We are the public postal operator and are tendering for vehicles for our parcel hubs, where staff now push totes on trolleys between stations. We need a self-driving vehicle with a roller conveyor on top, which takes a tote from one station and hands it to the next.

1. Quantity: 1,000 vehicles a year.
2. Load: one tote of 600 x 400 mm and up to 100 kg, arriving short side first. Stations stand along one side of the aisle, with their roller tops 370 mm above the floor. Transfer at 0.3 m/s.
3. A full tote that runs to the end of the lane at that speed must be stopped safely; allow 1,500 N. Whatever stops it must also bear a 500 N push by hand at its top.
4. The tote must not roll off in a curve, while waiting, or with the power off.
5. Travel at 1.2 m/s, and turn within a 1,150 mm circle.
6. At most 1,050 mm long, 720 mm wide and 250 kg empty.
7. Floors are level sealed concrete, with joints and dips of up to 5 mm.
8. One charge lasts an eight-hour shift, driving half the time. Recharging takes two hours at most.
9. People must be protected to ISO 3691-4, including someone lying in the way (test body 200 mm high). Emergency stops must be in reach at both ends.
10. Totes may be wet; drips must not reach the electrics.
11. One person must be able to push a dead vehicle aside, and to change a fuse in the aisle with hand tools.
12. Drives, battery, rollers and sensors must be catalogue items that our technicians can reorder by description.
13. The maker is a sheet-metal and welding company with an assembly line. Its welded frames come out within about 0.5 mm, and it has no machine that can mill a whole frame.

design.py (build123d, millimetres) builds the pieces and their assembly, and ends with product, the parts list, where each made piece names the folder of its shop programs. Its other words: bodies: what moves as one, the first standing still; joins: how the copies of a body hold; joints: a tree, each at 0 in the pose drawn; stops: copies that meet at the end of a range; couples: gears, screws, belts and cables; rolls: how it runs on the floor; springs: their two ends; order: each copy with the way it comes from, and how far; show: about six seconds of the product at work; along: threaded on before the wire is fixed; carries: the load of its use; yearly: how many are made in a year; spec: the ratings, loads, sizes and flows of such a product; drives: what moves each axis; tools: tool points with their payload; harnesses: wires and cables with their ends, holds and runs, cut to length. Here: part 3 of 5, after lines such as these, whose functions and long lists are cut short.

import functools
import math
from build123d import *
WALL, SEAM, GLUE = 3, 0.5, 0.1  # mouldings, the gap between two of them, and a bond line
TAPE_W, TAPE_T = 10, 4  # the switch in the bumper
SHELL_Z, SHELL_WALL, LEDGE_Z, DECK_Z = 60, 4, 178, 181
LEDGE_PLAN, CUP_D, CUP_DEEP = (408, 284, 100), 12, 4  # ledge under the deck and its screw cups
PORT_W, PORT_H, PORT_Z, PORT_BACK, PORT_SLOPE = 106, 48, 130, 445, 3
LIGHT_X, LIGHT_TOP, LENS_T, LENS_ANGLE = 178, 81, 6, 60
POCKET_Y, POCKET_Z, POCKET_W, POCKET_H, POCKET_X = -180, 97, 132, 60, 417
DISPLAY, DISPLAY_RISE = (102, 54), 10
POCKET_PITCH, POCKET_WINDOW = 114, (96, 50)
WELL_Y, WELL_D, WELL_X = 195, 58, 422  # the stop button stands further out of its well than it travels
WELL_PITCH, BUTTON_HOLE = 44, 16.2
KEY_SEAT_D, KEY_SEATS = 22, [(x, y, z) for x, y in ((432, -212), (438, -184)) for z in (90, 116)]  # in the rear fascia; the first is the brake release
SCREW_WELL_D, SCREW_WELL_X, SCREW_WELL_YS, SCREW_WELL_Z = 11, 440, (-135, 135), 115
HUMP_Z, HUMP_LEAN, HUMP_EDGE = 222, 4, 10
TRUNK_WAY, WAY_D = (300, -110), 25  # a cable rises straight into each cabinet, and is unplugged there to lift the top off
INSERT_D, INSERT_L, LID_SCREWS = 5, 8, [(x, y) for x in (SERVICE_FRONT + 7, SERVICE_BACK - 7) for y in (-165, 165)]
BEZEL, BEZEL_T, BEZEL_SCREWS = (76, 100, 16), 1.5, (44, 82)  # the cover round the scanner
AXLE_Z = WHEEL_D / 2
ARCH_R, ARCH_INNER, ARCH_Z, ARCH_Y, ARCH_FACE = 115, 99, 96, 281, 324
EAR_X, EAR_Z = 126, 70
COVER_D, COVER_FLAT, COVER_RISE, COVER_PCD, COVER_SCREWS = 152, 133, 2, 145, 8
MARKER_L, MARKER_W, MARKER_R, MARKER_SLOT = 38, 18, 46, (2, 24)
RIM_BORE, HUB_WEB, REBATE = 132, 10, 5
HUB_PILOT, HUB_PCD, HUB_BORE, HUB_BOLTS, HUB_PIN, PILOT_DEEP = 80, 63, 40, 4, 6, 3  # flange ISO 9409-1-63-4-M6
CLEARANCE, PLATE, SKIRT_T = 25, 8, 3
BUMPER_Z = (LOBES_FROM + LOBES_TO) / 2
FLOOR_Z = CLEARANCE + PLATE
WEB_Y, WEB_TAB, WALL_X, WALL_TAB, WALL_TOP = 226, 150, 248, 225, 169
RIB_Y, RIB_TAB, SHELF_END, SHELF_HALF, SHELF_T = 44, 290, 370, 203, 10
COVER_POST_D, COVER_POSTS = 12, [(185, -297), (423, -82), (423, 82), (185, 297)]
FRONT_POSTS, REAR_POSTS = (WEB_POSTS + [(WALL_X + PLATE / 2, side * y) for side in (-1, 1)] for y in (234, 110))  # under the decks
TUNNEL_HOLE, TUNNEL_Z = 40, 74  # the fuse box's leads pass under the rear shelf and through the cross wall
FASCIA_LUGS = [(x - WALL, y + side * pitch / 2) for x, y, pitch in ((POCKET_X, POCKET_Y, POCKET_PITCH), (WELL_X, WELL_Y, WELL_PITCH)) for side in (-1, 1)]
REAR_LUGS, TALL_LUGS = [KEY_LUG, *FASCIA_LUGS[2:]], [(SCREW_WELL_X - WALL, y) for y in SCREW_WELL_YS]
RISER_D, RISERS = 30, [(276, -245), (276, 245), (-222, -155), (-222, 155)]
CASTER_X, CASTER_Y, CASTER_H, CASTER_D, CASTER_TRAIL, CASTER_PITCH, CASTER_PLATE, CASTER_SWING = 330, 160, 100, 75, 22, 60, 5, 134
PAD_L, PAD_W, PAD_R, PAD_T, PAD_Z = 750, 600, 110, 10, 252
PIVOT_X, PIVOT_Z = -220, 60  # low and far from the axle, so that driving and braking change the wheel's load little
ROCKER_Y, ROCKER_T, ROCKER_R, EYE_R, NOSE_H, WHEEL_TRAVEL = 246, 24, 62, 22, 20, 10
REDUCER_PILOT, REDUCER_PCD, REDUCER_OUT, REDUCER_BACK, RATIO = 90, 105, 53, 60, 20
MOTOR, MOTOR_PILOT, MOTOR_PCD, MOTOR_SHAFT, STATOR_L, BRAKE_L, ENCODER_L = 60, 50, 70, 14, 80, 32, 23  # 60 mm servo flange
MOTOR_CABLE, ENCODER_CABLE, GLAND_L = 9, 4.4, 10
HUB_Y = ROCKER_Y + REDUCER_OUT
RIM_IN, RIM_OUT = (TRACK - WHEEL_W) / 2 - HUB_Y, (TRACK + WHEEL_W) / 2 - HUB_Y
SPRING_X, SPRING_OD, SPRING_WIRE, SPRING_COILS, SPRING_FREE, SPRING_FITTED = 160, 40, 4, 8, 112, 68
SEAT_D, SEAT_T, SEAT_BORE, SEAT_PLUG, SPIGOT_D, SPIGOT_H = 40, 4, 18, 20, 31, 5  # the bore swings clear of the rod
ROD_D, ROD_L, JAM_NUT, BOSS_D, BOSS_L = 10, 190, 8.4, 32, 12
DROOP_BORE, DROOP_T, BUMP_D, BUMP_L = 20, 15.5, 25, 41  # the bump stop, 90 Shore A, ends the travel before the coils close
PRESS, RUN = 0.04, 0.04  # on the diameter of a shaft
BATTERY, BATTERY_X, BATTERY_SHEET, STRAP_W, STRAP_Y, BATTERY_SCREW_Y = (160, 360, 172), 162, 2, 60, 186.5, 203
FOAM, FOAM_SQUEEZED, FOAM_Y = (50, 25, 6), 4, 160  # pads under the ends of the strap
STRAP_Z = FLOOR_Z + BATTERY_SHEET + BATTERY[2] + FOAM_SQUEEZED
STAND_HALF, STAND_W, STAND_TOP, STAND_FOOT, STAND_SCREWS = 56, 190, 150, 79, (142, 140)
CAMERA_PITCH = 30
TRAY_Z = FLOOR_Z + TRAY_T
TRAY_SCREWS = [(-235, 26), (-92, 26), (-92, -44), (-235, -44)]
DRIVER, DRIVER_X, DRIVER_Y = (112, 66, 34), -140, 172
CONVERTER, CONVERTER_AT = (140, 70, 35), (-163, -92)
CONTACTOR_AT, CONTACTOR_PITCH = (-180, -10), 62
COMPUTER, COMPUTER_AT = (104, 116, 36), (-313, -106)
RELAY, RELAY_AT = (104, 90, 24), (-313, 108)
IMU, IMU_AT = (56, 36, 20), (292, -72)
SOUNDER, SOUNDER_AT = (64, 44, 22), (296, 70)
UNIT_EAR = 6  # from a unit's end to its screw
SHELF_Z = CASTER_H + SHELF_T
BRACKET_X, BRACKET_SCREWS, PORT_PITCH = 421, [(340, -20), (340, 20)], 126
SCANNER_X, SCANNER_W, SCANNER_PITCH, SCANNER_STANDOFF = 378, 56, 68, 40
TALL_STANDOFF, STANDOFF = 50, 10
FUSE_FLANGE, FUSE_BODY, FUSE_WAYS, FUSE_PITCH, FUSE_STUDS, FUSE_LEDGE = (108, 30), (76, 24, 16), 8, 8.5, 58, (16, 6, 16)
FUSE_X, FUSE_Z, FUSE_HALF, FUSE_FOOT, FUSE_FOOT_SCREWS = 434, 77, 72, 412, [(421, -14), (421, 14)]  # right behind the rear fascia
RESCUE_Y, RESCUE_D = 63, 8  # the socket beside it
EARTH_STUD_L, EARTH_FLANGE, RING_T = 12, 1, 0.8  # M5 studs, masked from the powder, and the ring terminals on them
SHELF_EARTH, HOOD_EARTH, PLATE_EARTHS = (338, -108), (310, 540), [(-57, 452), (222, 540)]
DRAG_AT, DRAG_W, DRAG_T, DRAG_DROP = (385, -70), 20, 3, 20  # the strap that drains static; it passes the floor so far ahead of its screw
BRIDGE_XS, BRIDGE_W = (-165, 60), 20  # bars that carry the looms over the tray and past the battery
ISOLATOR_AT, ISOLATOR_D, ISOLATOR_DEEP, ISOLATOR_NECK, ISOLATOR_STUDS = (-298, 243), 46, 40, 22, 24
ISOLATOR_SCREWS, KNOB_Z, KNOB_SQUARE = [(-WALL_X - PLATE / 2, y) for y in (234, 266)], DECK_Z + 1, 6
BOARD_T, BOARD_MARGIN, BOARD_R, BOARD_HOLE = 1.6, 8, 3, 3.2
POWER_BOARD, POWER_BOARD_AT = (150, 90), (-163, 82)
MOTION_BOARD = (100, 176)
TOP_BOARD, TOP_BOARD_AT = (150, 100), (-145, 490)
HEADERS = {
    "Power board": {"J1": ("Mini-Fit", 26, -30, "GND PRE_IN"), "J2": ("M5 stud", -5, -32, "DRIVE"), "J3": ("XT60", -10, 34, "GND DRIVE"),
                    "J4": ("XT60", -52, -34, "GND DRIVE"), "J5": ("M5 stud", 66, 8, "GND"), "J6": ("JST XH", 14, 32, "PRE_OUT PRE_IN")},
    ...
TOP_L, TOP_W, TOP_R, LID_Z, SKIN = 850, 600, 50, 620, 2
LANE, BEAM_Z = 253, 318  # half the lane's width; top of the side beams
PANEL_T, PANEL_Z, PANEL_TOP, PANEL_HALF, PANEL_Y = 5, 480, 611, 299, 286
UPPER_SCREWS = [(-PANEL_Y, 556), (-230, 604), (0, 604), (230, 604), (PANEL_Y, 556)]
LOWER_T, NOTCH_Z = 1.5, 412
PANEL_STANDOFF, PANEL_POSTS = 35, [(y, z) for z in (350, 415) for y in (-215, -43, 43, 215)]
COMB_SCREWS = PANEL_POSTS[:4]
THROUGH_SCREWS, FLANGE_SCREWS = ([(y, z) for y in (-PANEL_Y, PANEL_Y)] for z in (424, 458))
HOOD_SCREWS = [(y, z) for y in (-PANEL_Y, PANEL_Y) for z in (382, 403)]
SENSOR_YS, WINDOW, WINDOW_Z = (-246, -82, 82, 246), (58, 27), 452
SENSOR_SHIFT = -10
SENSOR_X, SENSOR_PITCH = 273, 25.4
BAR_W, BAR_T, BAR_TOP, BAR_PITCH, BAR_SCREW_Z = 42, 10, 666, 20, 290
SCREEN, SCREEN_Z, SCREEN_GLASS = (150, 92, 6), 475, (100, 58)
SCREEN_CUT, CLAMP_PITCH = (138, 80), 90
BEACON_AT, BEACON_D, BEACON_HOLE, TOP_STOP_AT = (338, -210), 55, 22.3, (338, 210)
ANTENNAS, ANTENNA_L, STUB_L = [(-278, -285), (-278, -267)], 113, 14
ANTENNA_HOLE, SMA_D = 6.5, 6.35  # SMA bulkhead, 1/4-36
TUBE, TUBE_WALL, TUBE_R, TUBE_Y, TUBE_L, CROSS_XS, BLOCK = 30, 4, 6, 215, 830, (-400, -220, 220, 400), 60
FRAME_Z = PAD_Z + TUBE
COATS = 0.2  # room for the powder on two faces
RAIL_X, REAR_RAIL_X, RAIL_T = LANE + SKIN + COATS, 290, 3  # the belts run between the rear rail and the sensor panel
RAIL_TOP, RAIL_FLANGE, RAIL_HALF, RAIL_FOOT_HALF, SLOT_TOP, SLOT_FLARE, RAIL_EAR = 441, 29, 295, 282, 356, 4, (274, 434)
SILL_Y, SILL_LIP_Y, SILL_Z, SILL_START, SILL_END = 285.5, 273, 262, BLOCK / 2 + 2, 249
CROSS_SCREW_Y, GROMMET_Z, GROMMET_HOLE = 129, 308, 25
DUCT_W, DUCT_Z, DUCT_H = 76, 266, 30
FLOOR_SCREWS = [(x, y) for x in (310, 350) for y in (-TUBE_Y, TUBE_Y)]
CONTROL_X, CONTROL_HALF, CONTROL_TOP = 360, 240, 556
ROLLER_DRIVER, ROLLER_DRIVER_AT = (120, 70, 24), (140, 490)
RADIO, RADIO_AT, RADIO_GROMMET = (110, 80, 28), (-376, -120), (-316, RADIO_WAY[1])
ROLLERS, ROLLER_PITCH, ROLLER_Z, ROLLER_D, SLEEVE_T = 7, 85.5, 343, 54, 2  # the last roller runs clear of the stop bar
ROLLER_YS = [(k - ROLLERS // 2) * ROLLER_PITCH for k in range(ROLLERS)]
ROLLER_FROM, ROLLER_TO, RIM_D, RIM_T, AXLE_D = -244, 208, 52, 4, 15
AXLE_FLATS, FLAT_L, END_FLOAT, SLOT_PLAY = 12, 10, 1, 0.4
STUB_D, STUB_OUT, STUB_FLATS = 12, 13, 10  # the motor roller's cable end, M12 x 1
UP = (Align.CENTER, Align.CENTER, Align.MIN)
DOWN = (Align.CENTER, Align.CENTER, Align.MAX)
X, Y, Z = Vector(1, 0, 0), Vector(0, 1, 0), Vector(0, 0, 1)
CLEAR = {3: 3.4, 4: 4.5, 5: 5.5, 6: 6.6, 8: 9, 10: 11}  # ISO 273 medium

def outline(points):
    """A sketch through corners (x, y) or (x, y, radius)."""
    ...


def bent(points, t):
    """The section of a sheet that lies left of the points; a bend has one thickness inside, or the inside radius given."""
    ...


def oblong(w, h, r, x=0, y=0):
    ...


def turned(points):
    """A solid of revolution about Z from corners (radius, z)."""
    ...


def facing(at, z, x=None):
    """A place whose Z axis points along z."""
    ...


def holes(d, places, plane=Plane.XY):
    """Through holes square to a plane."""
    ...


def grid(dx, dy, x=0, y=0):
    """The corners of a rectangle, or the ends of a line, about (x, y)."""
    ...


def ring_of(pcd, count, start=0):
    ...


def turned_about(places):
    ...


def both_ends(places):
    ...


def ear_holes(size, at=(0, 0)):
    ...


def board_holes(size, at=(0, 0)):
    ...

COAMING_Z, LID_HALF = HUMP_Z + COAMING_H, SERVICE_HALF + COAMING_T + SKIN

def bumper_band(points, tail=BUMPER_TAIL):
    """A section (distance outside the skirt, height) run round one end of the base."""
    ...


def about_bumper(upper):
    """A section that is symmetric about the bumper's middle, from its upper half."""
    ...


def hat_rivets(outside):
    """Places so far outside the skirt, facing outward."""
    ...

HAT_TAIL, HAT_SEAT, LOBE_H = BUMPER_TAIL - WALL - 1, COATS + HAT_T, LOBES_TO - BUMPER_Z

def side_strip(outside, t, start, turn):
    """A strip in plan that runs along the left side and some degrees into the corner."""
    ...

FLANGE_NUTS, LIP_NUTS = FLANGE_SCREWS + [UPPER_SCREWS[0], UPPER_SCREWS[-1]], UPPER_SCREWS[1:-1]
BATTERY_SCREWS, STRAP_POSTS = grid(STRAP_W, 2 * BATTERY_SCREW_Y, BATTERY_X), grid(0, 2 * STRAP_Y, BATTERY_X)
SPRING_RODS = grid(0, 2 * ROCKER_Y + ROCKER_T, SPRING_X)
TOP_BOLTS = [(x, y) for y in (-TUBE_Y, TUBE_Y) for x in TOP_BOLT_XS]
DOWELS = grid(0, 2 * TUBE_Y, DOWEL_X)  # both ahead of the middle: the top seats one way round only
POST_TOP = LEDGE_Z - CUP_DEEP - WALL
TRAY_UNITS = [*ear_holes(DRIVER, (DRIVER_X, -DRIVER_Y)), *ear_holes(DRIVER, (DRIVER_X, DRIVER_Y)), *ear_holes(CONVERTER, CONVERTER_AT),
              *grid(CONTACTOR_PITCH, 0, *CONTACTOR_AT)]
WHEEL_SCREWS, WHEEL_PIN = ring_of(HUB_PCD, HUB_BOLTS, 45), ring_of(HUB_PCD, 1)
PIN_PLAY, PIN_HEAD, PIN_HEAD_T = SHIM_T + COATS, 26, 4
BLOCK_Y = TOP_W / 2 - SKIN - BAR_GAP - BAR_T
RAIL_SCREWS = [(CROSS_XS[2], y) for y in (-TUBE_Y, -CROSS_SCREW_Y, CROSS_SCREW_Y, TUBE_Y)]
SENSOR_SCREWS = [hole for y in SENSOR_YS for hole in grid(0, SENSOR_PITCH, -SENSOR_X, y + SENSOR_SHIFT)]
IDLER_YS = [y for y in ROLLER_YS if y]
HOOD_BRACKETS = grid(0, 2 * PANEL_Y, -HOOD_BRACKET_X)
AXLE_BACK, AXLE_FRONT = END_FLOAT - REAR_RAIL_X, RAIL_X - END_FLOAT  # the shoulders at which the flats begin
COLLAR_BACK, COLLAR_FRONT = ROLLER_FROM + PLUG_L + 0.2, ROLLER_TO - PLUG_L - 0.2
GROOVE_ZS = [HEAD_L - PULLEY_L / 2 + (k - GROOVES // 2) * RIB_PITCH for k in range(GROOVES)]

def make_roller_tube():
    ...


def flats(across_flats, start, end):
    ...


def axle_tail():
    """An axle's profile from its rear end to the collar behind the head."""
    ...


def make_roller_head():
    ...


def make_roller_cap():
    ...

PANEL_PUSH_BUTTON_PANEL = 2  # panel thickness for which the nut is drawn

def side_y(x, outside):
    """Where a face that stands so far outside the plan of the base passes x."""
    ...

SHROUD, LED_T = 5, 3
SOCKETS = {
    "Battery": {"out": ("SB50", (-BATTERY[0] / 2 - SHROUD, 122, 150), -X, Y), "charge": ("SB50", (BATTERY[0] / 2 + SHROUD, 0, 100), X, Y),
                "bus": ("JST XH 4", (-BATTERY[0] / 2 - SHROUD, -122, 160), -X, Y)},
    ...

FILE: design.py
def plug_size(plug):
    last = plug.replace("2x", "").split()[-1]
    count = int(last) if last.isdigit() else 0
    sizes = {"SB50": (35.5, 16), "XT30": (10.2, 5.2), "XT60": (15.5, 8.2), "RJ45": (13.5, 13), "SMA": (8, 8), "JST": (2.5 * count + 2.3, 5.7),
             "Micro-Fit": (3 * count + 0.9, 6.9), "Mini-Fit": (4.2 * max(count, 2) + 1.2, 9.6), "Mega-Fit": (5.7 * count + 1.3, 13)}
    return sizes[plug.split()[0]]


def sockets(unit):
    for plug, at, out, row in SOCKETS[unit].values():
        w, h = plug_size(plug)
        with Locations(facing(at, out, row)):
            Box(w + 2.6, h + 2.6, SHROUD + 3, align=DOWN)
            Box(w + 0.6, h + 0.6, SHROUD, align=DOWN, mode=Mode.SUBTRACT)
            Box(w - 4, 1, SHROUD, align=DOWN)  # the row of contacts


# ---------------------------------------------------------------- bought drives and casters

def make_reducer_case():
    """About the face that seats on the rocker; Z points to the wheel."""
    nose = REDUCER_PILOT / 2 - 0.02
    with BuildPart() as case:
        extrude(Plane.XY.offset(-REDUCER_BACK) * oblong(MOTOR, MOTOR, 4), amount=14)
        add(turned([(0, -46), (35, -46), (35, -10), (60, -10), (60, 0), (nose, 0), (nose, 41), (nose - 1, 42), (0, 42)]))
        add(turned([(0, -REDUCER_BACK), (MOTOR_PILOT / 2, -REDUCER_BACK), (MOTOR_PILOT / 2, -56), (12.05, -56), (12.05, -42), (29, -42), (29, 2), (34, 2),
                    (34, 42), (0, 42)]), mode=Mode.SUBTRACT)
        holes(6, ring_of(REDUCER_PCD, 6))
        with Locations(*[facing((x, y, -REDUCER_BACK), -Z) for x, y in ring_of(MOTOR_PCD, 4, 45)]):
            Hole(2.5, 12)
    return case.part


def make_reducer_carrier():
    rim, recess = (HUB_PILOT - RUN) / 2, HUB_BORE / 2
    with BuildPart() as carrier:
        add(turned([(0, -14), (7, -14), (7, -26), (28, -26), (28, 0), (24, 0), (24, 2), (19.98, 2), (19.98, 43), (rim, 43), (rim, REDUCER_OUT - 1),
                    (rim - 1, REDUCER_OUT), (recess, REDUCER_OUT), (recess, REDUCER_OUT - 6), (0, REDUCER_OUT - 6)]))
        for d, places in ((6, WHEEL_SCREWS), (HUB_PIN + RUN, WHEEL_PIN)):
            with Locations(*[(x, y, REDUCER_OUT) for x, y in places]):
                Hole(d / 2, 10)
    return carrier.part


def make_reducer_sun():
    with BuildPart() as sun:
        add(turned([(MOTOR_SHAFT / 2, -55), (12, -55), (12, -27), (6, -27), (6, -15), (0, -15), (0, -29), (MOTOR_SHAFT / 2, -29)]))
        with Locations((0, 6, -55)):
            Box(5, 6.6, 26, align=UP, mode=Mode.SUBTRACT)  # DIN 6885 keyway, 5 wide
    return sun.part


def make_reducer_bearing():
    return turned([(20, 0), (24.5, 0), (24.5, 1), (29.5, 1), (29.5, 0), (34, 0), (34, 15), (29.5, 15), (29.5, 14), (24.5, 14), (24.5, 15), (20, 15)])  # 6008-2RS


def make_reducer_seal():
    return turned([(19.98, 2), (23, 2), (23, 6), (32, 6), (32, 0), (34, 0), (34, 8), (19.98, 8)])


def motor_section():
    a, b = MOTOR / 2, MOTOR / 2 - 11
    quarter = [Vector(a, b), Vector(b, b), Vector(b, a)]
    return outline([(*tuple(p.rotate(Axis.Z, turn))[:2], r) for turn in range(0, 360, 90) for p, r in zip(quarter, (2, 4, 2))])


GLANDS = {"Motor stator": ((0, MOTOR / 2 + GLAND_L, -20), Y, MOTOR_CABLE), "Motor encoder": ((MOTOR / 2 + GLAND_L, 0, -ENCODER_L / 2), X, ENCODER_CABLE)}


def gland(unit):
    """It grips the jacket of the lead that the motor comes with."""
    at, out, lead = GLANDS[unit]
    with Locations(facing(at, out)):
        Cylinder(lead / 2 + 3, GLAND_L, align=DOWN)


def make_motor_stator():
    """About the flange's face."""
    with BuildPart() as stator:
        extrude(motor_section(), amount=-STATOR_L)
        extrude(oblong(MOTOR, MOTOR, 4), amount=-7)
        Cylinder(MOTOR_PILOT / 2 - 0.02, 3, align=UP)
        with Locations((0, 0, -12)):
            Cylinder(24, 58, align=DOWN, mode=Mode.SUBTRACT)
        Hole(MOTOR_SHAFT / 2 + 0.03)
        holes(CLEAR[5], ring_of(MOTOR_PCD, 4, 45))
        gland("Motor stator")
    return stator.part


def make_motor_winding():
    return turned([(15.5, -68, 2), (24, -68), (24, -14), (15.5, -14, 2)])


def make_motor_rotor():
    """Shaft, magnets, brake disc and code disc."""
    r, disc, code = MOTOR_SHAFT / 2, -STATOR_L - 1, -STATOR_L - BRAKE_L - 8
    with BuildPart() as rotor:
        add(turned([(0, code - 1), (16, code - 1), (16, code), (r, code), (r, disc - 4), (21, disc - 4), (21, disc), (r, disc), (r, -62), (15, -62), (15, -20),
                    (r, -20), (r, 29.5), (r - 0.5, 30), (0, 30)]))
        with Locations((0, 6.5, 7)):
            Box(5, 5, 20, align=UP)  # DIN 6885 key
    return rotor.part


def make_motor_brake():
    with BuildPart() as brake:
        extrude(motor_section(), amount=-BRAKE_L)
        Cylinder(22, 5.2, align=DOWN, mode=Mode.SUBTRACT)
        Hole(MOTOR_SHAFT / 2 + 1)
    return brake.part


def make_motor_encoder():
    with BuildPart() as cap:
        extrude(motor_section(), amount=-ENCODER_L)
        Cylinder(22, ENCODER_L - 6, align=DOWN, mode=Mode.SUBTRACT)
        gland("Motor encoder")
    return cap.part


CASTER_DROP = CASTER_H - CASTER_D / 2


def make_caster_mount():
    with BuildPart() as mount:
        extrude(oblong(76, 76, 8), amount=-CASTER_PLATE)
        Cylinder(29, 14, align=DOWN)
        add(turned([(0, -14), (8.05, -14), (8.05, -6.1), (13, -6.1), (13, 0), (0, 0)]), mode=Mode.SUBTRACT)
        holes(CLEAR[8], grid(CASTER_PITCH, CASTER_PITCH))
    return mount.part


def make_caster_fork():
    with BuildPart() as fork:
        add(turned([(0, -22), (28, -22), (28, -14), (8, -14), (8, -6), (12, -6), (12, -1), (0, -1)]))
        extrude(Plane.XZ * outline([(-24, -22), (CASTER_TRAIL - 14, -CASTER_DROP - 14, 10), (CASTER_TRAIL + 16, -CASTER_DROP - 14, 10), (26, -22)]),
                amount=5, both=True)
        holes(12.06, [(CASTER_TRAIL, -CASTER_DROP)], Plane.XZ)
    return fork.part


def make_caster_wheels():
    half = [(6, 5.3), (CASTER_D / 2, 5.3, 3), (CASTER_D / 2, 22, 3), (26, 22), (25, 19), (10, 19), (10, 22), (0, 22)]
    return turned(half + [(r, -z, *rest) for r, z, *rest in half[::-1]])


def make_motor_roller_core():
    """Axle, planetary gear, motor and brake, about the lane's middle; both ends have flats, and the cable end a thread."""
    r, end = AXLE_D / 2, RAIL_X + STUB_OUT
    with BuildPart() as core:
        add(turned([*axle_tail(), (12, COLLAR_BACK), (12, -220), (5, -220), (5, -80), (21, -80), (21, -5), (22.5, -5), (22.5, 170), (12, 170), (12, COLLAR_FRONT),
                    (r, COLLAR_FRONT), (r, RAIL_X), (STUB_D / 2, RAIL_X), (STUB_D / 2, end), (0, end)]))
        flats(AXLE_FLATS, AXLE_BACK, AXLE_BACK - FLAT_L)
        flats(STUB_FLATS, RAIL_X, end)
    return core.part


def make_motor_roller_drum():
    with BuildPart() as drum:
        add(Pos(0, 0, ROLLER_FROM) * make_roller_tube())
        add(facing((0, 0, ROLLER_FROM), -Z, X) * make_roller_head())
        add(Pos(0, 0, ROLLER_TO) * make_roller_cap())
    return drum.part


# ---------------------------------------------------------------- bought electrics under the covers

def make_battery():
    with BuildPart() as pack:
        Box(*BATTERY, align=UP)
        fillet(pack.edges(), 4)
        with Locations(*[(0, y, BATTERY[2]) for y in (-130, 130)]):
            Box(90, 25, 30, mode=Mode.SUBTRACT)  # grips
        sockets("Battery")
    return pack.part


def make_cased_unit(unit, size, fins=0):
    """A case on a base plate that has a screw hole at each end."""
    long, wide, high = size
    with BuildPart() as case:
        extrude(oblong(long, wide, 3), amount=WALL)
        extrude(oblong(long - 4 * UNIT_EAR, wide, 2), amount=high)
        if fins:
            with Locations(*[(0, (k + 1) * wide / (fins + 1) - wide / 2, high) for k in range(fins)]):
                Box(long, 3, 5, mode=Mode.SUBTRACT)
        holes(CLEAR[4], ear_holes(size))
        sockets(unit)
    return case.part


TONGUE_TIE = 84  # height of the ties over a driver's foot


def make_servo_driver():
    """A shield tongue stands behind the motor's and the encoder's plug; the leads' jackets are tied to them."""
    with BuildPart() as driver:
        add(make_cased_unit("Servo driver", DRIVER, 8))
        for port, lead in (("motor", MOTOR_CABLE), ("encoder", ENCODER_CABLE)):
            plug, (x, _, mouth), *_ = SOCKETS["Servo driver"][port]
            foot, tip = x - plug_size(plug)[1] / 2 - 4, x - lead / 2 - 0.2
            extrude(Plane.XZ * bent([(foot, DRIVER[2] - 4), (foot, mouth + 26), (tip, mouth + 36), (tip, TONGUE_TIE + 4)], 1.5), amount=6, both=True)
    return driver.part


def make_isolator():
    """About the underside of its plate."""
    with BuildPart() as switch:
        Cylinder(ISOLATOR_D / 2, ISOLATOR_DEEP - 6, align=DOWN)
        Cylinder(ISOLATOR_NECK / 2, KNOB_Z - WALL_TOP, align=UP)
        Box(KNOB_SQUARE, KNOB_SQUARE, KNOB_Z - WALL_TOP + 10, align=UP)
        with Locations(*grid(ISOLATOR_STUDS, 0)):
            Cylinder(7, ISOLATOR_DEEP, align=DOWN)
            Cylinder(3, ISOLATOR_DEEP + 11, align=DOWN)
    return switch.part


def make_isolator_knob():
    with BuildPart() as knob:
        Cylinder(20, 6, align=UP)
        extrude(oblong(38, 10, 4), amount=22)
        Box(KNOB_SQUARE - PRESS, KNOB_SQUARE - PRESS, 10, align=UP, mode=Mode.SUBTRACT)
        holes(7, [(10, 14)], Plane.XZ)
    return knob.part


FUSE_POLES = [(x, FUSE_LEDGE[1] - FUSE_BODY[1] / 2, -FUSE_BODY[2] - FUSE_LEDGE[2] / 2) for x, _ in grid(FUSE_STUDS, 0)]


def make_fuse_box():
    """About its flange's seat; the fuses stand out in front, and studs and plugs lie behind the bracket."""
    with BuildPart() as case:
        extrude(oblong(*FUSE_FLANGE, 3), amount=WALL)
        extrude(Plane.XY.offset(-FUSE_BODY[2]) * oblong(*FUSE_BODY[:2], 1), amount=FUSE_BODY[2] + 7)
        with GridLocations(FUSE_PITCH, 0, FUSE_WAYS, 1):
            Box(3.8, 10.9, 14, align=UP)  # mini blade fuses, ISO 8820-3; the last is a spare
        with Locations(*[facing(at, Y, X) for at in FUSE_POLES]):
            Box(FUSE_LEDGE[0], FUSE_LEDGE[2], FUSE_LEDGE[1], align=DOWN)
            Cylinder(2.5, 10, align=UP)
        holes(CLEAR[4], ear_holes(FUSE_FLANGE))
        sockets("Fuse box")
    return case.part


RESCUE_DEEP = 13


def make_rescue_socket():
    r = RESCUE_D / 2
    return turned([(0, -RESCUE_DEEP), (3.25, -RESCUE_DEEP), (3.25, -8), (r, -8), (r, 0), (5, 0), (5, 2), (2.85, 2), (2.85, -7), (1, -7), (1, 1), (0, 1)])


CONTACTOR_H, CONTACTOR_STUDS = 44, 24


def make_contactor():
    with BuildPart() as contactor:
        extrude(oblong(CONTACTOR_PITCH + 14, 20, 7), amount=WALL)
        Cylinder(22, CONTACTOR_H - 2, align=UP)
        with Locations(*grid(CONTACTOR_STUDS, 0)):
            Cylinder(6, CONTACTOR_H, align=UP)
            Cylinder(2.5, CONTACTOR_H + 9, align=UP)
        holes(CLEAR[4], grid(CONTACTOR_PITCH, 0))
    return contactor.part


def make_floor_camera():
    """It hangs under its stand and looks down through a ring of LEDs."""
    with BuildPart() as camera:
        extrude(oblong(44, 44, 4), amount=-46)
        add(turned([(0, -46), (14, -46), (14, -62), (35, -62), (35, -74), (20, -74), (16, -68), (10, -68), (10, -72), (0, -72)]))
        with Locations(*grid(0, CAMERA_PITCH)):
            Hole(2, 8)
        sockets("Floor camera")
    return camera.part


def make_scanner():
    with BuildPart() as scanner:
        extrude(oblong(16, SCANNER_PITCH + 12, 4), amount=WALL)
        extrude(oblong(SCANNER_W, SCANNER_W, 5), amount=32)
        add(turned([(0, 32), (24, 32), (21, 68), (22.5, 68), (22.5, 81, 3), (0, 81)]))
        holes(CLEAR[4], grid(0, SCANNER_PITCH))
    return scanner.part

PORT_UNIT = PORT_BACK - BRACKET_X - 1


def port_unit():
    with BuildPart() as unit:
        extrude(oblong(PORT_PITCH + 14, 16, 4), amount=WALL)
        extrude(oblong(PORT_W + 2, PORT_H + 2, 5), amount=PORT_UNIT)
        holes(CLEAR[4], grid(PORT_PITCH, 0))
    return unit.part


def make_charging_inlet():
    with BuildPart() as inlet:
        add(port_unit())
        extrude(Plane.XY.offset(PORT_UNIT) * oblong(PORT_W - 12, PORT_H - 12, 4), amount=-18, mode=Mode.SUBTRACT)
    return inlet.part


def make_charging_contact():
    return turned([(0, 0), (5, 0), (5, 6, 2), (0, 6)])


def make_obstacle_sensor():
    with BuildPart() as sensor:
        add(port_unit())
        extrude(Plane.XY.offset(PORT_UNIT) * oblong(PORT_W - 24, PORT_H - 18, 3), amount=-1, mode=Mode.SUBTRACT)  # its window lies in a frame
        with Locations(*[(x, 0, PORT_UNIT) for x in (-26, 0, 26)]):
            Hole(7, 1.5)
        sockets("Obstacle sensor")
    return sensor.part


def make_tape_switch():
    return bumper_band(about_bumper([(HAT_SEAT + GLUE, TAPE_W / 2), (HAT_SEAT + TAPE_T, TAPE_W / 2)]), HAT_TAIL)


def make_led_strip():
    with BuildPart() as strip:
        extrude(side_strip(1 - LENS_T - GLUE, LED_T, LIGHT_X + 8, LENS_ANGLE - 5), amount=5, both=True)
        sockets("LED strip")
    return strip.part


# ---------------------------------------------------------------- bought fittings that show

def make_status_display():
    with BuildPart() as display:
        extrude(oblong(POCKET_W - 4, POCKET_H - 3, 3), amount=SKIN)
        extrude(oblong(DISPLAY[0] + 3, DISPLAY[1] + 2, 2), amount=DISPLAY_RISE)
        extrude(oblong(POCKET_WINDOW[0] - 2, POCKET_WINDOW[1] - 2, 2), amount=-14)
        holes(CLEAR[4], grid(POCKET_PITCH, 0))
        sockets("Status display")
    return display.part


def make_pane(wide, high, thick):
    with BuildPart() as pane:
        extrude(oblong(wide, high, 1), amount=thick)
    return pane.part


def make_touchscreen():
    with BuildPart() as screen:
        extrude(oblong(*SCREEN[:2], 4), amount=SCREEN[2])
        chamfer(screen.faces().sort_by(Axis.Z)[-1].edges(), 1.5)
        extrude(Plane.XY.offset(SCREEN[2]) * oblong(*SCREEN_GLASS, 1, 0, 4), amount=-2.5, mode=Mode.SUBTRACT)
        with Locations(*[(63, y, SCREEN[2]) for y in (-13, -3, 7)]):
            Hole(2, 1)  # three pilot lights
        extrude(oblong(SCREEN_CUT[0] - 1, SCREEN_CUT[1] - 1, 2), amount=-32)
        with Locations(*[(x, y, -SKIN - 15) for x, y in grid(CLAMP_PITCH, SCREEN_CUT[1] - 1)]):
            Box(10, 6, 4, mode=Mode.SUBTRACT)  # slots for the clamps' hooks
        sockets("Touchscreen")
    return screen.part


def make_screen_clamp():
    with BuildPart() as clamp:
        Box(14, 8, 10, align=(Align.CENTER, Align.MIN, Align.MIN))
        with Locations((0, 0, 5)):
            Box(10, 6, 4)
        with Locations((0, 5, -6)):
            Cylinder(2, 26, align=UP)
    return clamp.part


BUTTON_DEEP, STOP_TRAVEL = 28, 3.5


def make_stop_button():
    return turned([(0, -BUTTON_DEEP), (7.6, -BUTTON_DEEP), (7.6, -10), (8, -10), (8, 0), (11, 0), (11, 6, 1), (6.55, 6), (6.55, 2 - STOP_TRAVEL),
                   (0, 2 - STOP_TRAVEL)])


def make_stop_head():
    return turned([(0, 2), (6.5, 2), (6.5, 10), (10, 10), (17, 14), (17, 19, 2), (9, 22, 15), (0, 22)])


BEACON_STEM = 18


def make_beacon_base():
    return turned([(0, -BEACON_STEM), (11, -BEACON_STEM), (11, 0), (BEACON_D / 2 - 1, 0), (BEACON_D / 2 - 1, 22), (0, 22)])


def make_beacon_dome():
    return turned([(0, 22), (BEACON_D / 2, 22), (BEACON_D / 2, 49, 25), (0, 49)])


def make_antenna_socket():
    return turned([(0, -14), (SMA_D / 2, -14), (SMA_D / 2, 0), (4.5, 0), (4.5, 8), (SMA_D / 2, 8), (SMA_D / 2, 12), (0, 12)])


def make_antenna(length):
    return turned([(0, 5), (SMA_D / 2, 5), (SMA_D / 2, 0), (5, 0), (5, 0.3 * length), (3.6, length, 2), (0, length)])


def make_photo_sensor():
    """About its screws; it looks along X."""
    with BuildPart() as sensor:
        extrude(oblong(20, 34, 2, 6), amount=19)
        holes(3.2, grid(0, SENSOR_PITCH))
    return sensor.part


# ---------------------------------------------------------------- where each copy stands

SIDES = {"right": -1, "left": 1}
FRONT, REAR = ENDS = [Rot(0, 0, 0), Rot(0, 0, 180)]
MOTOR_Y = ROCKER_Y - REDUCER_BACK
COVER_Y = HUB_Y + RIM_OUT - REBATE
CAP_Z = AXLE_Z + 2 * SEAT_T + SPRING_FITTED
CASTERS = grid(2 * CASTER_X, 2 * CASTER_Y)


def on(z, places):
    return [Pos(x, y, z) for x, y in places]


def under(z, places):
    return [facing((x, y, z), -Z, X) for x, y in places]


def across(ys, x=0, z=0):
    """Upright plates that run fore and aft, their thickness to the right."""
    return [facing((x, y, z), -Y, X) for y in ys]


def ahead(x, y=0, z=0):
    return facing((x, y, z), X, Y)


def astern(x, y=0, z=0):
    return facing((x, y, z), -X, -Y)


def each_end(*places):
    return [end * place for end in ENDS for place in places]


def axle(y, places=((0, 0),)):
    """On both wheel axes, facing outward."""
    return [facing((0, side * y, AXLE_Z), Y * side, X * -side) * Pos(u, v) for side in SIDES.values() for u, v in places]


def pivot(*seats):
    """On both pivots, at each (distance from the middle, 1 outward or -1 inward)."""
    return [facing((PIVOT_X, side * y, PIVOT_Z), Y * side * way, X * -side) for side in SIDES.values() for y, way in seats]


POCKET = ahead(POCKET_X, POCKET_Y, POCKET_Z)
PORT = ahead(BRACKET_X, 0, PORT_Z)
SCREEN_AT = ahead(TOP_L / 2, 0, SCREEN_Z)
STOPS = [*each_end(ahead(WELL_X, WELL_Y, POCKET_Z)), *each_end(Pos(*TOP_STOP_AT, LID_Z))]
BUTTONS = [REAR * ahead(*seat) for seat in KEY_SEATS]
BUTTON_NUTS = [place * Pos(0, 0, PANEL_PUSH_BUTTON_PANEL - WALL) for place in BUTTONS]
KEY_COPIES = [("Release button", 1), *[("Push button", k) for k in (1, 2, 3)]]
FUSES = REAR * ahead(FUSE_X, 0, FUSE_Z)
RESCUE = FUSES * Pos(RESCUE_Y, 0)
WELDED_STUDS = {"Front shelf-1": Pos(*SHELF_EARTH, SHELF_Z), "Front cabinet-1": facing((HOOD_EARTH[0], TOP_W / 2 - SKIN, HOOD_EARTH[1]), -Y, X)}
PLATE_STUDS = [astern(CONTROL_X + SKIN, y, z) for y, z in PLATE_EARTHS]
RING_SEATS = [*[place * Pos(0, 0, EARTH_FLANGE) for place in WELDED_STUDS.values()], *[place * Pos(0, 0, SKIN) for place in PLATE_STUDS]]
LIGHTS = [Pos(0, 0, (SHELL_Z + LIGHT_TOP) / 2) * REAR * Rot(turn, 0, 0) for turn in (0, 180)]
BOARDS = {"Power board": (Pos(*POWER_BOARD_AT, TRAY_Z + STANDOFF), POWER_BOARD), "Motion board": (Pos(0, 0, STAND_TOP + STANDOFF), MOTION_BOARD),
          "Top board": (astern(CONTROL_X - STANDOFF, *TOP_BOARD_AT), TOP_BOARD)}
ROLLER_CARD, RADIO_PLACE = astern(CONTROL_X, *ROLLER_DRIVER_AT), Pos(*RADIO_AT, FRAME_Z + SKIN) * Rot(0, 0, 90)
BEHIND = Rot(180, 0, 0)
RAILS = ["Drive rail-1", "Roller rail-1"]
SCANNER_Z = SHELF_Z + WALL + SCANNER_STANDOFF


def behind_both(sheets, x, places, way=ahead):
    return [(sheet, end * way(x, y, z)) for sheet, end in zip(sheets, ENDS) for y, z in places]


def hood_nuts(places):
    return [*[("Drive rail-1", ahead(RAIL_X + RAIL_T, y, z)) for y, z in places],
            *[(f"Hood bracket-{1 + (y > 0)}", astern(-LANE - SKIN - RAIL_T, y, z)) for y, z in places]]


CAPTIVE = {  # nuts in thin walls: the copy that carries each, and its place
    "Clinch nut M3": [("Control plate-1", ahead(CONTROL_X + SKIN, y, z)) for y, z in board_holes(TOP_BOARD, TOP_BOARD_AT)],
    "Clinch nut M4": [*behind_both(["Front cabinet-1", "Rear cabinet-1"], LANE + SKIN, FLANGE_NUTS),
                      *behind_both(["Front lid-1", "Rear lid-1"], LANE + SKIN, LIP_NUTS),
                      *hood_nuts(THROUGH_SCREWS),
                      *behind_both(["End bracket-1", "End bracket-2"], BRACKET_X - WALL, grid(PORT_PITCH, 0, 0, PORT_Z), astern),
                      *[("End bracket-2", place) for place in under(SHELF_Z, grid(0, SCANNER_PITCH, -SCANNER_X))],
                      *[("Control plate-1", ROLLER_CARD * Pos(x, y, -SKIN) * BEHIND) for x, y in ear_holes(ROLLER_DRIVER)],
                      *[("Radio floor-1", RADIO_PLACE * Pos(x, y, -SKIN) * BEHIND) for x, y in ear_holes(RADIO)],
                      *[("Fuse bracket-1", FUSES * Pos(x, y, -SKIN) * BEHIND) for x, y in ear_holes(FUSE_FLANGE)],
                      *[("Roller rail-1", ahead(-REAR_RAIL_X, y, z)) for y, z in PANEL_POSTS]],
    "Clinch nut M5": [*hood_nuts(HOOD_SCREWS), *[("Roller rail-1", place) for place in under(RAIL_TOP - RAIL_T, HOOD_BRACKETS)]],
    "Rivet nut": [(f"Long tube-{1 + (y > 0)}" if abs(y) == TUBE_Y else f"Cross tube-{CROSS_XS.index(x) + 1}", Pos(x, y, FRAME_Z))
                  for x, y in both_ends(RAIL_SCREWS + FLOOR_SCREWS)],
}

AT = {
    "Floor plate": [Pos(0, 0, CLEARANCE)],
    "Side web": across((-WEB_Y, WEB_Y + PLATE)),
    "Cross wall": each_end(ahead(WALL_X)),
    "Shelf rib": each_end(*across((-RIB_Y, RIB_Y + PLATE))),
    "Front shelf": [Pos(0, 0, CASTER_H)],
    "Rear shelf": [Pos(0, 0, CASTER_H) * REAR],
    "Pivot lug": across((PLATE - ARCH_Y, ARCH_Y)),
    "Arch lug": [place for x in (-EAR_X, EAR_X) for place in across((PLATE - ARCH_Y, ARCH_Y), x)],
    "Fascia lug": [end * ahead(x - PLATE, y) for end, lugs in zip(ENDS, (FASCIA_LUGS, REAR_LUGS)) for x, y in lugs],
    "Tall lug": [REAR * ahead(x - PLATE, y) for x, y in TALL_LUGS],
    "Skirt": ENDS,
    "Cover post": on(POST_TOP, both_ends(COVER_POSTS)),
    "Strap post": on(STRAP_Z, STRAP_POSTS),
    "Rod boss": on(CLEARANCE, SPRING_RODS),
    "Riser post": on(FLOOR_Z, RISERS),
    "Riser screw": under(CLEARANCE, RISERS) + on(PAD_Z, RISERS),
    "Adapter plate": [Pos(0, 0, PAD_Z - PAD_T)],
    "Dowel": on(PAD_Z - PAD_T, DOWELS),
    "Caster mount": on(CASTER_H, CASTERS),
    "Caster fork": on(CASTER_H, CASTERS),
    "Caster wheels": [facing((x + CASTER_TRAIL, y, CASTER_D / 2), Y) for x, y in CASTERS],
    "Caster screw": under(CASTER_H - CASTER_PLATE, [hole for at in CASTERS for hole in grid(CASTER_PITCH, CASTER_PITCH, *at)]),
    "Rocker": across((-ROCKER_Y, ROCKER_Y + ROCKER_T), z=AXLE_Z),
    "Pivot bush": pivot((ROCKER_Y, -1), (ROCKER_Y + ROCKER_T, 1)),
    "Pivot pin": pivot((WEB_Y, 1)),
    "Pivot spacer": pivot((WEB_Y + PLATE + 0.1, 1)),
    "Pivot shim": pivot((ARCH_Y - PLATE - COATS, -1), (ARCH_Y + 0.1, 1)),
    "Circlip": pivot((ARCH_Y + PIN_PLAY + 0.05, 1)),
    "Spring rod": on(CLEARANCE + SEAM + ROD_L, SPRING_RODS),
    "Jam nut": on(CLEARANCE + BOSS_L, SPRING_RODS),
    "Droop pad": on(CLEARANCE + BOSS_L, SPRING_RODS),
    "Spring seat": on(AXLE_Z, SPRING_RODS),
    "Suspension spring": on(AXLE_Z + SEAT_T, SPRING_RODS),
    "Bump stop": on(CAP_Z - SEAT_T - SPIGOT_H - BUMP_L, SPRING_RODS),
    "Spring cap": under(CAP_Z, SPRING_RODS),
    "Preload nut": on(CAP_Z, SPRING_RODS),
    "Reducer case": axle(ROCKER_Y),
    "Reducer carrier": axle(ROCKER_Y),
    "Reducer sun": axle(ROCKER_Y),
    "Reducer bearing": [place * Pos(0, 0, z) for place in axle(ROCKER_Y) for z in (2, 17.5)],
    "Reducer seal": axle(ROCKER_Y + 33),
    "Reducer screw": axle(ROCKER_Y + ROCKER_T, ring_of(REDUCER_PCD, 6)),
    "Motor stator": axle(MOTOR_Y),
    "Motor winding": axle(MOTOR_Y),
    "Motor rotor": axle(MOTOR_Y),
    "Motor brake": axle(MOTOR_Y - STATOR_L),
    "Motor encoder": [facing((0, side * (MOTOR_Y - STATOR_L - BRAKE_L), AXLE_Z), Y * side, -X) for side in SIDES.values()],
    "Motor screw": [place * BEHIND for place in axle(MOTOR_Y - 7, ring_of(MOTOR_PCD, 4, 45))],
    "Wheel hub": axle(HUB_Y),
    "Tyre": axle(HUB_Y),
    "Wheel screw": axle(HUB_Y + HUB_WEB, WHEEL_SCREWS),
    "Wheel pin": axle(HUB_Y + HUB_WEB - 16, WHEEL_PIN),
    "Wheel cover": axle(COVER_Y),
    "Wheel marker": axle(COVER_Y + WALL + COVER_RISE, [(0, MARKER_R)]),
    "Cover screw": axle(COVER_Y + WALL, ring_of(COVER_PCD, COVER_SCREWS, 180 / COVER_SCREWS)),
    "Camera stand": [FRONT],
    "Stand screw": on(FLOOR_Z + WALL, grid(*STAND_SCREWS)),
    "Floor camera": [Pos(0, 0, STAND_TOP - WALL)],
    "Camera screw": on(STAND_TOP, grid(0, CAMERA_PITCH)),
    "Battery tray": [Pos(BATTERY_X, 0, FLOOR_Z)],
    "Battery": [Pos(BATTERY_X, 0, FLOOR_Z + BATTERY_SHEET)],
    "Battery tray screw": on(FLOOR_Z + BATTERY_SHEET, BATTERY_SCREWS),
    "Battery strap": [Pos(BATTERY_X, 0, STRAP_Z)],
    "Battery pad": under(STRAP_Z, grid(0, 2 * FOAM_Y, BATTERY_X)),
    "Strap screw": on(STRAP_Z + BATTERY_SHEET, STRAP_POSTS),
    "Fuse bracket": [REAR],
    "Fuse bracket screw": on(FLOOR_Z + SKIN, turned_about(FUSE_FOOT_SCREWS)),
    "Fuse box": [FUSES],
    "Fuse box screw": [FUSES * Pos(x, y, WALL) for x, y in ear_holes(FUSE_FLANGE)],
    "Rescue socket": [RESCUE],
    "Rescue socket nut": [RESCUE * Pos(0, 0, -SKIN) * BEHIND],
    "Wall grommet": [astern(-WALL_X, 0, TUNNEL_Z) * Pos(0, 0, PLATE) * BEHIND],
    "Earth stud": list(WELDED_STUDS.values()),
    "Plate stud": PLATE_STUDS,
    "Earth nut": [seat * Pos(0, 0, RING_T) for seat in RING_SEATS],
    "Drag strap": on(FLOOR_Z, [DRAG_AT]),
    "Drag screw": on(FLOOR_Z + DRAG_T, [DRAG_AT]),
    "Electrics tray": [Pos(0, 0, FLOOR_Z)],
    "Tray screw": on(TRAY_Z, TRAY_SCREWS),
    "Servo driver": on(TRAY_Z, grid(0, 2 * DRIVER_Y, DRIVER_X)),
    "Converter": on(TRAY_Z, [CONVERTER_AT]),
    "Contactor": on(TRAY_Z, [CONTACTOR_AT]),
    "Computer": on(SHELF_Z, [COMPUTER_AT]),
    "Safety relay": on(SHELF_Z, [RELAY_AT]),
    "Inertial unit": on(SHELF_Z, [IMU_AT]),
    "Sounder": on(SHELF_Z, [SOUNDER_AT]),
    "Unit screw": on(TRAY_Z + WALL, TRAY_UNITS) + on(SHELF_Z + WALL,
            [*ear_holes(COMPUTER, COMPUTER_AT), *ear_holes(RELAY, RELAY_AT), *ear_holes(IMU, IMU_AT), *ear_holes(SOUNDER, SOUNDER_AT)]),
    **{name: [place] for name, (place, _) in BOARDS.items()},
    "Board standoff": [place * Pos(x, y, -STANDOFF) for place, size in BOARDS.values() for x, y in board_holes(size)],
    "Board screw": [place * Pos(x, y, BOARD_T) for place, size in BOARDS.values() for x, y in board_holes(size)],
    "Cable bridge": [Pos(x, 0, WALL_TOP) for x in BRIDGE_XS],
    "Bridge screw": on(WALL_TOP + WALL, [at for x in BRIDGE_XS for at in grid(0, 2 * WEB_Y + PLATE, x)] + ISOLATOR_SCREWS),
    "Isolator plate": [Pos(0, 0, WALL_TOP)],
    "Isolator": on(WALL_TOP, [ISOLATOR_AT]),
    "Isolator nut": on(WALL_TOP + WALL, [ISOLATOR_AT]),
    "Isolator knob": on(KNOB_Z, [ISOLATOR_AT]),
    "End bracket": ENDS,
    "Bracket screw": on(SHELF_Z + WALL, both_ends(BRACKET_SCREWS)),
    "Charging inlet": [PORT],
    "Charging contact": [PORT * Pos(x, 0, PORT_UNIT - 18) for x in (-17, 17)],
    "Obstacle sensor": [REAR * PORT],
    "Port screw": each_end(*[PORT * Pos(x, y, WALL) for x, y in grid(PORT_PITCH, 0)]),
    "Scanner": [Pos(-SCANNER_X, 0, SCANNER_Z)],
    "Scanner screw": on(SCANNER_Z + WALL, grid(0, SCANNER_PITCH, -SCANNER_X)),
    "Scanner standoff": on(SHELF_Z + WALL, grid(0, SCANNER_PITCH, -SCANNER_X)),
    "Tall standoff": on(WALL_TOP, FRONT_POSTS + turned_about(REAR_POSTS)),
    "Bumper rail": ENDS,
    "Rail rivet": each_end(*hat_rivets(HAT_SEAT)),
    "Tape switch": ENDS,
    "Bumper": ENDS,
    "Wheel arch": ENDS,
    "Arch screw": each_end(*across([-ARCH_Y - WALL], -EAR_X, EAR_Z), *across([-ARCH_Y - WALL], EAR_X, EAR_Z)),
    "Front shell": [FRONT],
    "Rear shell": [REAR],
    "Shell screw": on(LEDGE_Z - CUP_DEEP, both_ends(COVER_POSTS)),
    "Light lens": LIGHTS,
    "LED strip": LIGHTS,
    "Fascia": [FRONT],
    "Rear fascia": [REAR],
    "Fascia screw": [*[POCKET * Pos(x, y, SKIN) for x, y in grid(POCKET_PITCH, 0)],
                     *each_end(*[ahead(WELL_X, y, z) for y, z in grid(WELL_PITCH, 0, WELL_Y, POCKET_Z)]),
                     *[REAR * ahead(SCREW_WELL_X, y, SCREW_WELL_Z) for y in SCREW_WELL_YS]],
    "Status display": [POCKET],
    "Display glass": [POCKET * Pos(0, 0, DISPLAY_RISE)],
    **dict.fromkeys(("Release button", "Release button key"), BUTTONS[:1]),
    "Release button nut": BUTTON_NUTS[:1],
    **dict.fromkeys(("Push button", "Push button key"), BUTTONS[1:]),
    "Push button nut": BUTTON_NUTS[1:],
    "Stop button": STOPS,
    "Stop button head": STOPS,
    "Stop button nut": [place * Pos(0, 0, -panel) * BEHIND for place, panel in zip(STOPS, (WALL, WALL, SKIN, SKIN))],
    "Front deck": [FRONT],
    "Rear deck": [REAR],
    "Deck screw": on(HUMP_Z, FRONT_POSTS + turned_about(REAR_POSTS)),
    "Lid insert": on(COAMING_Z, LID_SCREWS),
    "Service lid": [FRONT],
    "Lid screw": on(COAMING_Z + SKIN, LID_SCREWS),
    "Scanner cover": [Pos(-SCANNER_X, 0, DECK_Z)],
    "Scanner cover screw": on(DECK_Z + BEZEL_T, grid(*BEZEL_SCREWS, -SCANNER_X)),
    "Long tube": on(PAD_Z + TUBE / 2, grid(0, 2 * TUBE_Y)),
    "Cross tube": [Pos(x, 0, PAD_Z + TUBE / 2) * Rot(0, 0, 90) for x in CROSS_XS],
    "Stop block": across([-BLOCK_Y], z=PAD_Z + BLOCK / 2),
    "Cable duct": [Pos(0, 0, DUCT_Z)],
    "Left sill": [FRONT],
    "Right sill": [Pos(x, y) * REAR for x, y in grid(SILL_END + SILL_START, 0)],
    "Top bolt": on(PAD_Z + TUBE_WALL, TOP_BOLTS),
    "Drive rail": [FRONT],
    "Roller rail": [REAR],
    **{name: [place for _, place in nuts] for name, nuts in CAPTIVE.items()},
    "Rail screw": on(FRAME_Z + RAIL_T, both_ends(RAIL_SCREWS)),
    "Rail grommet": [ahead(RAIL_X, 0, GROMMET_Z), astern(-REAR_RAIL_X, 0, GROMMET_Z)],
    "Floor grommet": on(FRAME_Z + SKIN, [TRUNK_WAY, RADIO_GROMMET]),
    "Roller tube": [ahead(ROLLER_FROM, y, ROLLER_Z) for y in IDLER_YS],
    "Roller sleeve": [ahead(ROLLER_FROM, y, ROLLER_Z) for y in IDLER_YS],
    "Roller head": [astern(ROLLER_FROM, y, ROLLER_Z) for y in IDLER_YS],
    "Roller cap": [ahead(ROLLER_TO, y, ROLLER_Z) for y in IDLER_YS],
    "Roller axle": [ahead(0, y, ROLLER_Z) for y in IDLER_YS],
    "Motor roller core": [ahead(0, 0, ROLLER_Z)],
    "Motor roller drum": [ahead(0, 0, ROLLER_Z)],
    "Motor roller sleeve": [ahead(ROLLER_FROM, 0, ROLLER_Z)],
    "Motor roller nut": [ahead(RAIL_X + RAIL_T, 0, ROLLER_Z)],
    "Belt": [ahead(ROLLER_FROM - GROOVE_ZS[(-2, 1)[k % 2]], y + ROLLER_PITCH / 2, ROLLER_Z) for k, y in enumerate(ROLLER_YS[:-1])],
    "Photo sensor": [Pos(-SENSOR_X, y + SENSOR_SHIFT, RAIL_TOP) for y in SENSOR_YS],
    "Photo sensor lens": [ahead(16 - SENSOR_X, y + SENSOR_SHIFT, WINDOW_Z) for y in SENSOR_YS],
    "Sensor screw": on(RAIL_TOP + 19, SENSOR_SCREWS),
    "Reflector": [ahead(LANE, y + SENSOR_SHIFT, WINDOW_Z) for y in SENSOR_YS],
    "Cabinet floor": [Pos(0, 0, FRAME_Z)],
    "Radio floor": [Pos(0, 0, FRAME_Z) * REAR],
    "Control plate": [FRONT],
    "Floor screw": on(FRAME_Z + 2 * SKIN, FLOOR_SCREWS) + [REAR * place for place in on(FRAME_Z + SKIN, FLOOR_SCREWS)],
    "Roller driver": [ROLLER_CARD],
    "Radio": [RADIO_PLACE],
    "Top unit screw": [place * Pos(x, y, WALL) for place, size in ((ROLLER_CARD, ROLLER_DRIVER), (RADIO_PLACE, RADIO)) for x, y in ear_holes(size)],
    "Front cabinet": [FRONT],
    "Rear cabinet": [REAR],
    "Front lid": [FRONT],
    "Rear lid": [REAR],
    "Right beam": [FRONT],
    "Left beam": [FRONT],
    "Hood screw": each_end(*[astern(LANE, y, z) for y, z in HOOD_SCREWS]),
    "Hood bracket": [Pos(0, y) * REAR for _, y in HOOD_BRACKETS],
    "Hood bracket screw": on(RAIL_TOP + RAIL_T, HOOD_BRACKETS),
    "Stop bar": across([-BLOCK_Y]),
    "Bar screw": [place for x in (-BAR_PITCH / 2, BAR_PITCH / 2) for place in across([-BLOCK_Y - BAR_T], x, BAR_SCREW_Z)],
    "Upper panel": each_end(astern(LANE)),
    "Upper panel screw": each_end(*[astern(LANE - PANEL_T, y, z) for y, z in UPPER_SCREWS]),
    "Guard panel": [astern(LANE)],
    "Sensor panel": [ahead(-LANE)],
    "Panel standoff": [ahead(-LANE - PANEL_STANDOFF, y, z) for y, z in PANEL_POSTS],
    "Comb screw": [ahead(LOWER_T - LANE, y, z) for y, z in COMB_SCREWS],
    "Lower panel screw": each_end(*[astern(LANE - LOWER_T, y, z) for y, z in FLANGE_SCREWS]),
    "Panel rail screw": each_end(*[astern(LANE - LOWER_T, y, z) for y, z in THROUGH_SCREWS]),
    "Touchscreen": [SCREEN_AT],
    "Touchscreen glass": [SCREEN_AT * Pos(0, 4, SCREEN[2] - 2.5)],
    "Touchscreen clamp": [SCREEN_AT * Rot(0, 0, turn) * Pos(x, (SCREEN_CUT[1] - 1) / 2, -SKIN - 20) for turn in (0, 180)
                          for x in (-CLAMP_PITCH / 2, CLAMP_PITCH / 2)],
    "Beacon base": on(LID_Z, [BEACON_AT]),
    "Beacon dome": on(LID_Z, [BEACON_AT]),
    "Beacon nut": under(LID_Z - SKIN, [BEACON_AT]),
    "Antenna socket": on(LID_Z, ANTENNAS),
    "Antenna nut": under(LID_Z - SKIN, ANTENNAS),
    "Whip antenna": on(LID_Z + 8, ANTENNAS[:1]),
    "Stub antenna": on(LID_Z + 8, ANTENNAS[1:]),
}


# ---------------------------------------------------------------- wiring
# PACK   48 V, 35 A fuse in the pack: battery > isolator. The POWER key has the pack's BMS switch it on and off; the inlet charges the pack
# BATT   48 V: isolator > the fuse box's first bus. Every fuse that can blow is a blade in that box, behind the rear fascia
# DRIVE  48 V, 25 A fuse, 18 A: contactor > power board > servo drivers > motors and brakes ("motor"), encoders ("encoder").
#        A contact of the safety relay precharges it (2 A fuse); 1.5 s later the motion board pulls COIL. After a stop both open, and it bleeds away
# AUX    48 V, 7.5 A fuse, 4 A: converter, which gives VIN, 24 V 10 A (7.5 A drawn), through the motion board to the fuse box's second bus
# V_PC   24 V, 3 A fuse, 1.7 A: computer, with PoE to camera and radio
# +24V   3 A fuse, 1.5 A: drivers' logic, safety relay and scanner, sensors, screens, lights, top board
# V_EYE  24 V, 0.5 A self-resetting fuse on the top board: four light barriers
# FEED   24 V, 5 A fuse, 3.5 A, which the roller driver limits to 5 A for seconds: the safety relay's instant contact, which makes SAFE of it
# SAFE   3.5 A: roller driver > motor roller and its brake, which holds the load whenever the roller isn't run
# HOLD   24 V, 2 A fuse, 0.8 A: the RELEASE key, and the safety relay's delayed contacts, which make ENABLE and BRAKE of it
# ENABLE 0.2 A: contactor's coil, drivers' second torque-off input
# V_BRAKE 0.6 A: opens the wheels' brakes, straight through the drivers. Three diodes feed it: from BRAKE; from the latching RELEASE key, to push
#        the robot; and from RESCUE, a socket beside the fuses for any 24 V pack, when the robot is dead. The relay allows no drive during the last two
# The safety relay trips for: a stop button (four in series, channels A and B), a bumper, the scanner's field (OSSD1 and 2; it reaches 0.8 m at 1.2 m/s,
# and FIELD1 and 2 shorten it with the speed), a pause in the 24 V pulses on WATCHDOG, which the obstacle sensor also stops, or more than 0.1 m/s toward +X.
# A trip is a safe stop 1: SAFE and HALT fall at once, and the motors ramp down at 1.5 m/s2 (21 N m laden), in 0.8 s and 0.62 m with the response time.
# BRAKE, STO and ENABLE fall at standstill, after 1 s at the latest, or as soon as the speed leaves the ramp; so the brakes only hold, unless a drive fails.
# The relay resets only while MIRROR shows that the contactor has opened.
# FRAME  static: hood > control plate > chassis > drag strap. Serrated screws bond the rails; 1 megohm on the power board ties GND to the chassis

MOUNTS, HARNESSES = [], []
COLOURS = {"GND": "black", "CANH": "yellow", "CANL": "green", "RS_A": "white", "RS_B": "blue", "RED": "orange", "GREEN": "green", "BLUE": "blue",
           "SAFE": "orange", "ENABLE": "orange", "STOP_A": "brown", "STOP_B": "grey", "FRAME": "green-yellow",
           **dict.fromkeys(("+24V", "+48V", "PACK", "BATT", "DRIVE", "AUX", "VIN", "V_PC", "FEED", "HOLD", "CHARGE"), "red")}
THICKER = {"FEED": "AWG20", "SAFE": "AWG20"}
FUSES_IN, BASE_OPEN, NO_ROLLERS, TOP_OPEN, HOOD_ON = "Fuse box screw-2", "Fascia screw-8", "Top unit screw-4", "Top bolt-8", "Hood screw-8"


def spot(place, point):
    return [round(v, 2) for v in (place * Pos(*point)).position]


def heading(place, way):
    return [round(v, 3) for v in (place * Pos(*way)).position - place.position]


def header(board, ref, **more):
    return {"board": f"{board} board-1", "ref": ref, **more}


def socket(name, port, k=1, **more):
    plug, at, out, row = SOCKETS[name][port]
    place = AT[name][k - 1]
    return {"on": f"{name}-{k}", "by": plug, "at": spot(place, at), "out": heading(place, out), "row": heading(place, row), **more}


def terminal(copy, by, at, out, **more):
    return {"on": copy, "by": by, "at": list(at), "out": list(out), **more}


def tie(copy, at, along):
    return {"tie": copy, "at": list(at), "along": list(along)}


def mount(carrier, at, up, along, bundle):
    """Sticks a tie mount on the carrier, and ties a bundle of that diameter to it."""
    MOUNTS.append((carrier, facing(at, up, along)))
    return tie(f"Tie mount-{len(MOUNTS)}", Vector(*at) + up * (5.2 + bundle / 2), along)


def breakout(at, along):
    return {"at": list(at), "along": list(along)}


def nets_of(end):
    return HEADERS[end["board"][:-2]][end["ref"]][3].split()


def colour(net):
    return COLOURS.get(net[:6], "violet")


def harness(name, after, ends, runs, holds=None, **conductors):
    HARNESSES.append({"name": name, "after": after, "ends": ends, "holds": holds or {}, "runs": runs, **conductors})


def loom(name, after, start, branches, runs, holds=None, size="AWG24", amps=0.1, nets=None):
    """Single wires from the pins of end "a", dealt out in turn to the branches, each given as (end, pins)."""
    far = [f"{end}.{k + 1}" for end, (_, pins) in branches.items() for k in range(pins)]
    nets = nets or nets_of(start)
    load = amps if isinstance(amps, dict) else dict.fromkeys(nets, amps)
    wires = [[net, f"a.{k + 1}", far[k], f"{THICKER.get(net, size)} {colour(net)}", load.get(net, 0.1)] for k, net in enumerate(nets)]
    harness(name, after, {"a": start, **{end: entry for end, (entry, _) in branches.items()}}, runs, holds, wires=wires)


def cable(name, after, a, b, run, kind, d, holds=None, cores=(), amps=0.2):
    inside = {"cores": [[net, str(k), str(k), shade, load] for k, (net, shade, load) in enumerate(cores, 1)]} if cores else {"amps": amps}
    harness(name, after, {"a": a, "b": b}, [run], holds, cables=[{"kind": kind, "d": d, "from": "a", "to": "b", **inside}])


def braid(*via):
    return {"via": list(via), "cover": "braid"}


def twisted(*via):
    return {"via": list(via), "cover": "twisted"}


def stop_tags(k):
    return terminal(f"Stop button-{k}", "solder", spot(STOPS[k - 1], (0, 0, -BUTTON_DEEP)), heading(STOPS[k - 1], -Z), row=heading(STOPS[k - 1], X), pitch=3), 4


def plug_pair(by, at, out, pigtail, branch):
    """The halves of an inline pair: the pigtail's, whose wires leave along out, and the loom's."""
    pair = {"by": by, "at": list(at), "row": list(Z.cross(out))}
    return {**pair, "out": list(out), "mates": branch, "after": BASE_OPEN}, {**pair, "out": list(-out), "mates": f"{pigtail}.a"}

def stop_plug(k, nets, loom_name):
    """A pigtail is soldered to the button on the bench; its loop lets the fascia be drawn off and unplugged. This is the loom's half of the pair."""
    name, end = f"Stop pigtail {k}", ENDS[k - 1]
    plug, mate = plug_pair("JST SM 4", spot(end, (345, 214, 150)), Vector(heading(end, X)), name, f"{loom_name}.stop")
    loop = [spot(end, at) for at in ((385, 190, 150), (390, 150, 130), (378, 168, 104))]
    loom(name, f"Stop button nut-{k}", plug, {"b": stop_tags(k)}, [twisted("a", 150, *loop, "b")], nets=nets.split())
    return mate, 4


def bumper_plug(k, x, loom_name):
    """The tape switch's lead passes the skirt and ends in a plug; this is the loom's half of the pair."""
    name, pair = f"Bumper lead {k}", {"by": "JST SM 2", "at": [x + math.copysign(15, x), -246, 62], "row": [1, 0, 0]}
    loom(name, f"Bumper-{k}", terminal(f"Tape switch-{k}", "lead", (x, -side_y(x, HAT_SEAT + GLUE - SKIRT_T), BUMPER_Z), Y),
         {"b": ({**pair, "out": [0, -0.6, -0.8], "mates": f"{loom_name}.bumper", "fitted_in_place": True}, 2)}, [twisted("a", 30, "t", 50, "b")],
         {"t": mount("Floor plate-1", (x, -284, FLOOR_Z), Z, Y, 3)}, nets=["BUMP_F" if x > 0 else "BUMP_R", "GND"])
    return {**pair, "out": [0, 0.6, 0.8], "mates": f"{name}.b"}, 2


def bridge_mount(k, y, bundle, up=Z):
    """The rear bridge is crossed, the front one followed outward."""
    return mount(f"Cable bridge-{k}", (BRIDGE_XS[k - 1], y, WALL_TOP + WALL * (up == Z)), up, -X if k == 1 else Y * math.copysign(1, y), bundle)


def web_mount(side, x, bundle, way, z=152):
    return mount(f"Side web-{1 + (side > 0)}", (x, side * WEB_Y, z), Y * -side, X * way, bundle)


def motor_lead(name, k):
    at, out, _ = GLANDS[name]
    return terminal(f"{name}-{k}", "lead", spot(AT[name][k - 1], at), heading(AT[name][k - 1], out))


def tongue_tie(port, k):
    x = SOCKETS["Servo driver"][port][1][0]
    return {"t": tie(f"Servo driver-{k}", spot(AT["Servo driver"][k - 1], (x, 0, TONGUE_TIE)), -Z)}


def board_stud(ref, out, **more):
    return header("Power", ref, by="ring M5", out=list(out), row=[0, 0, 1], **more)
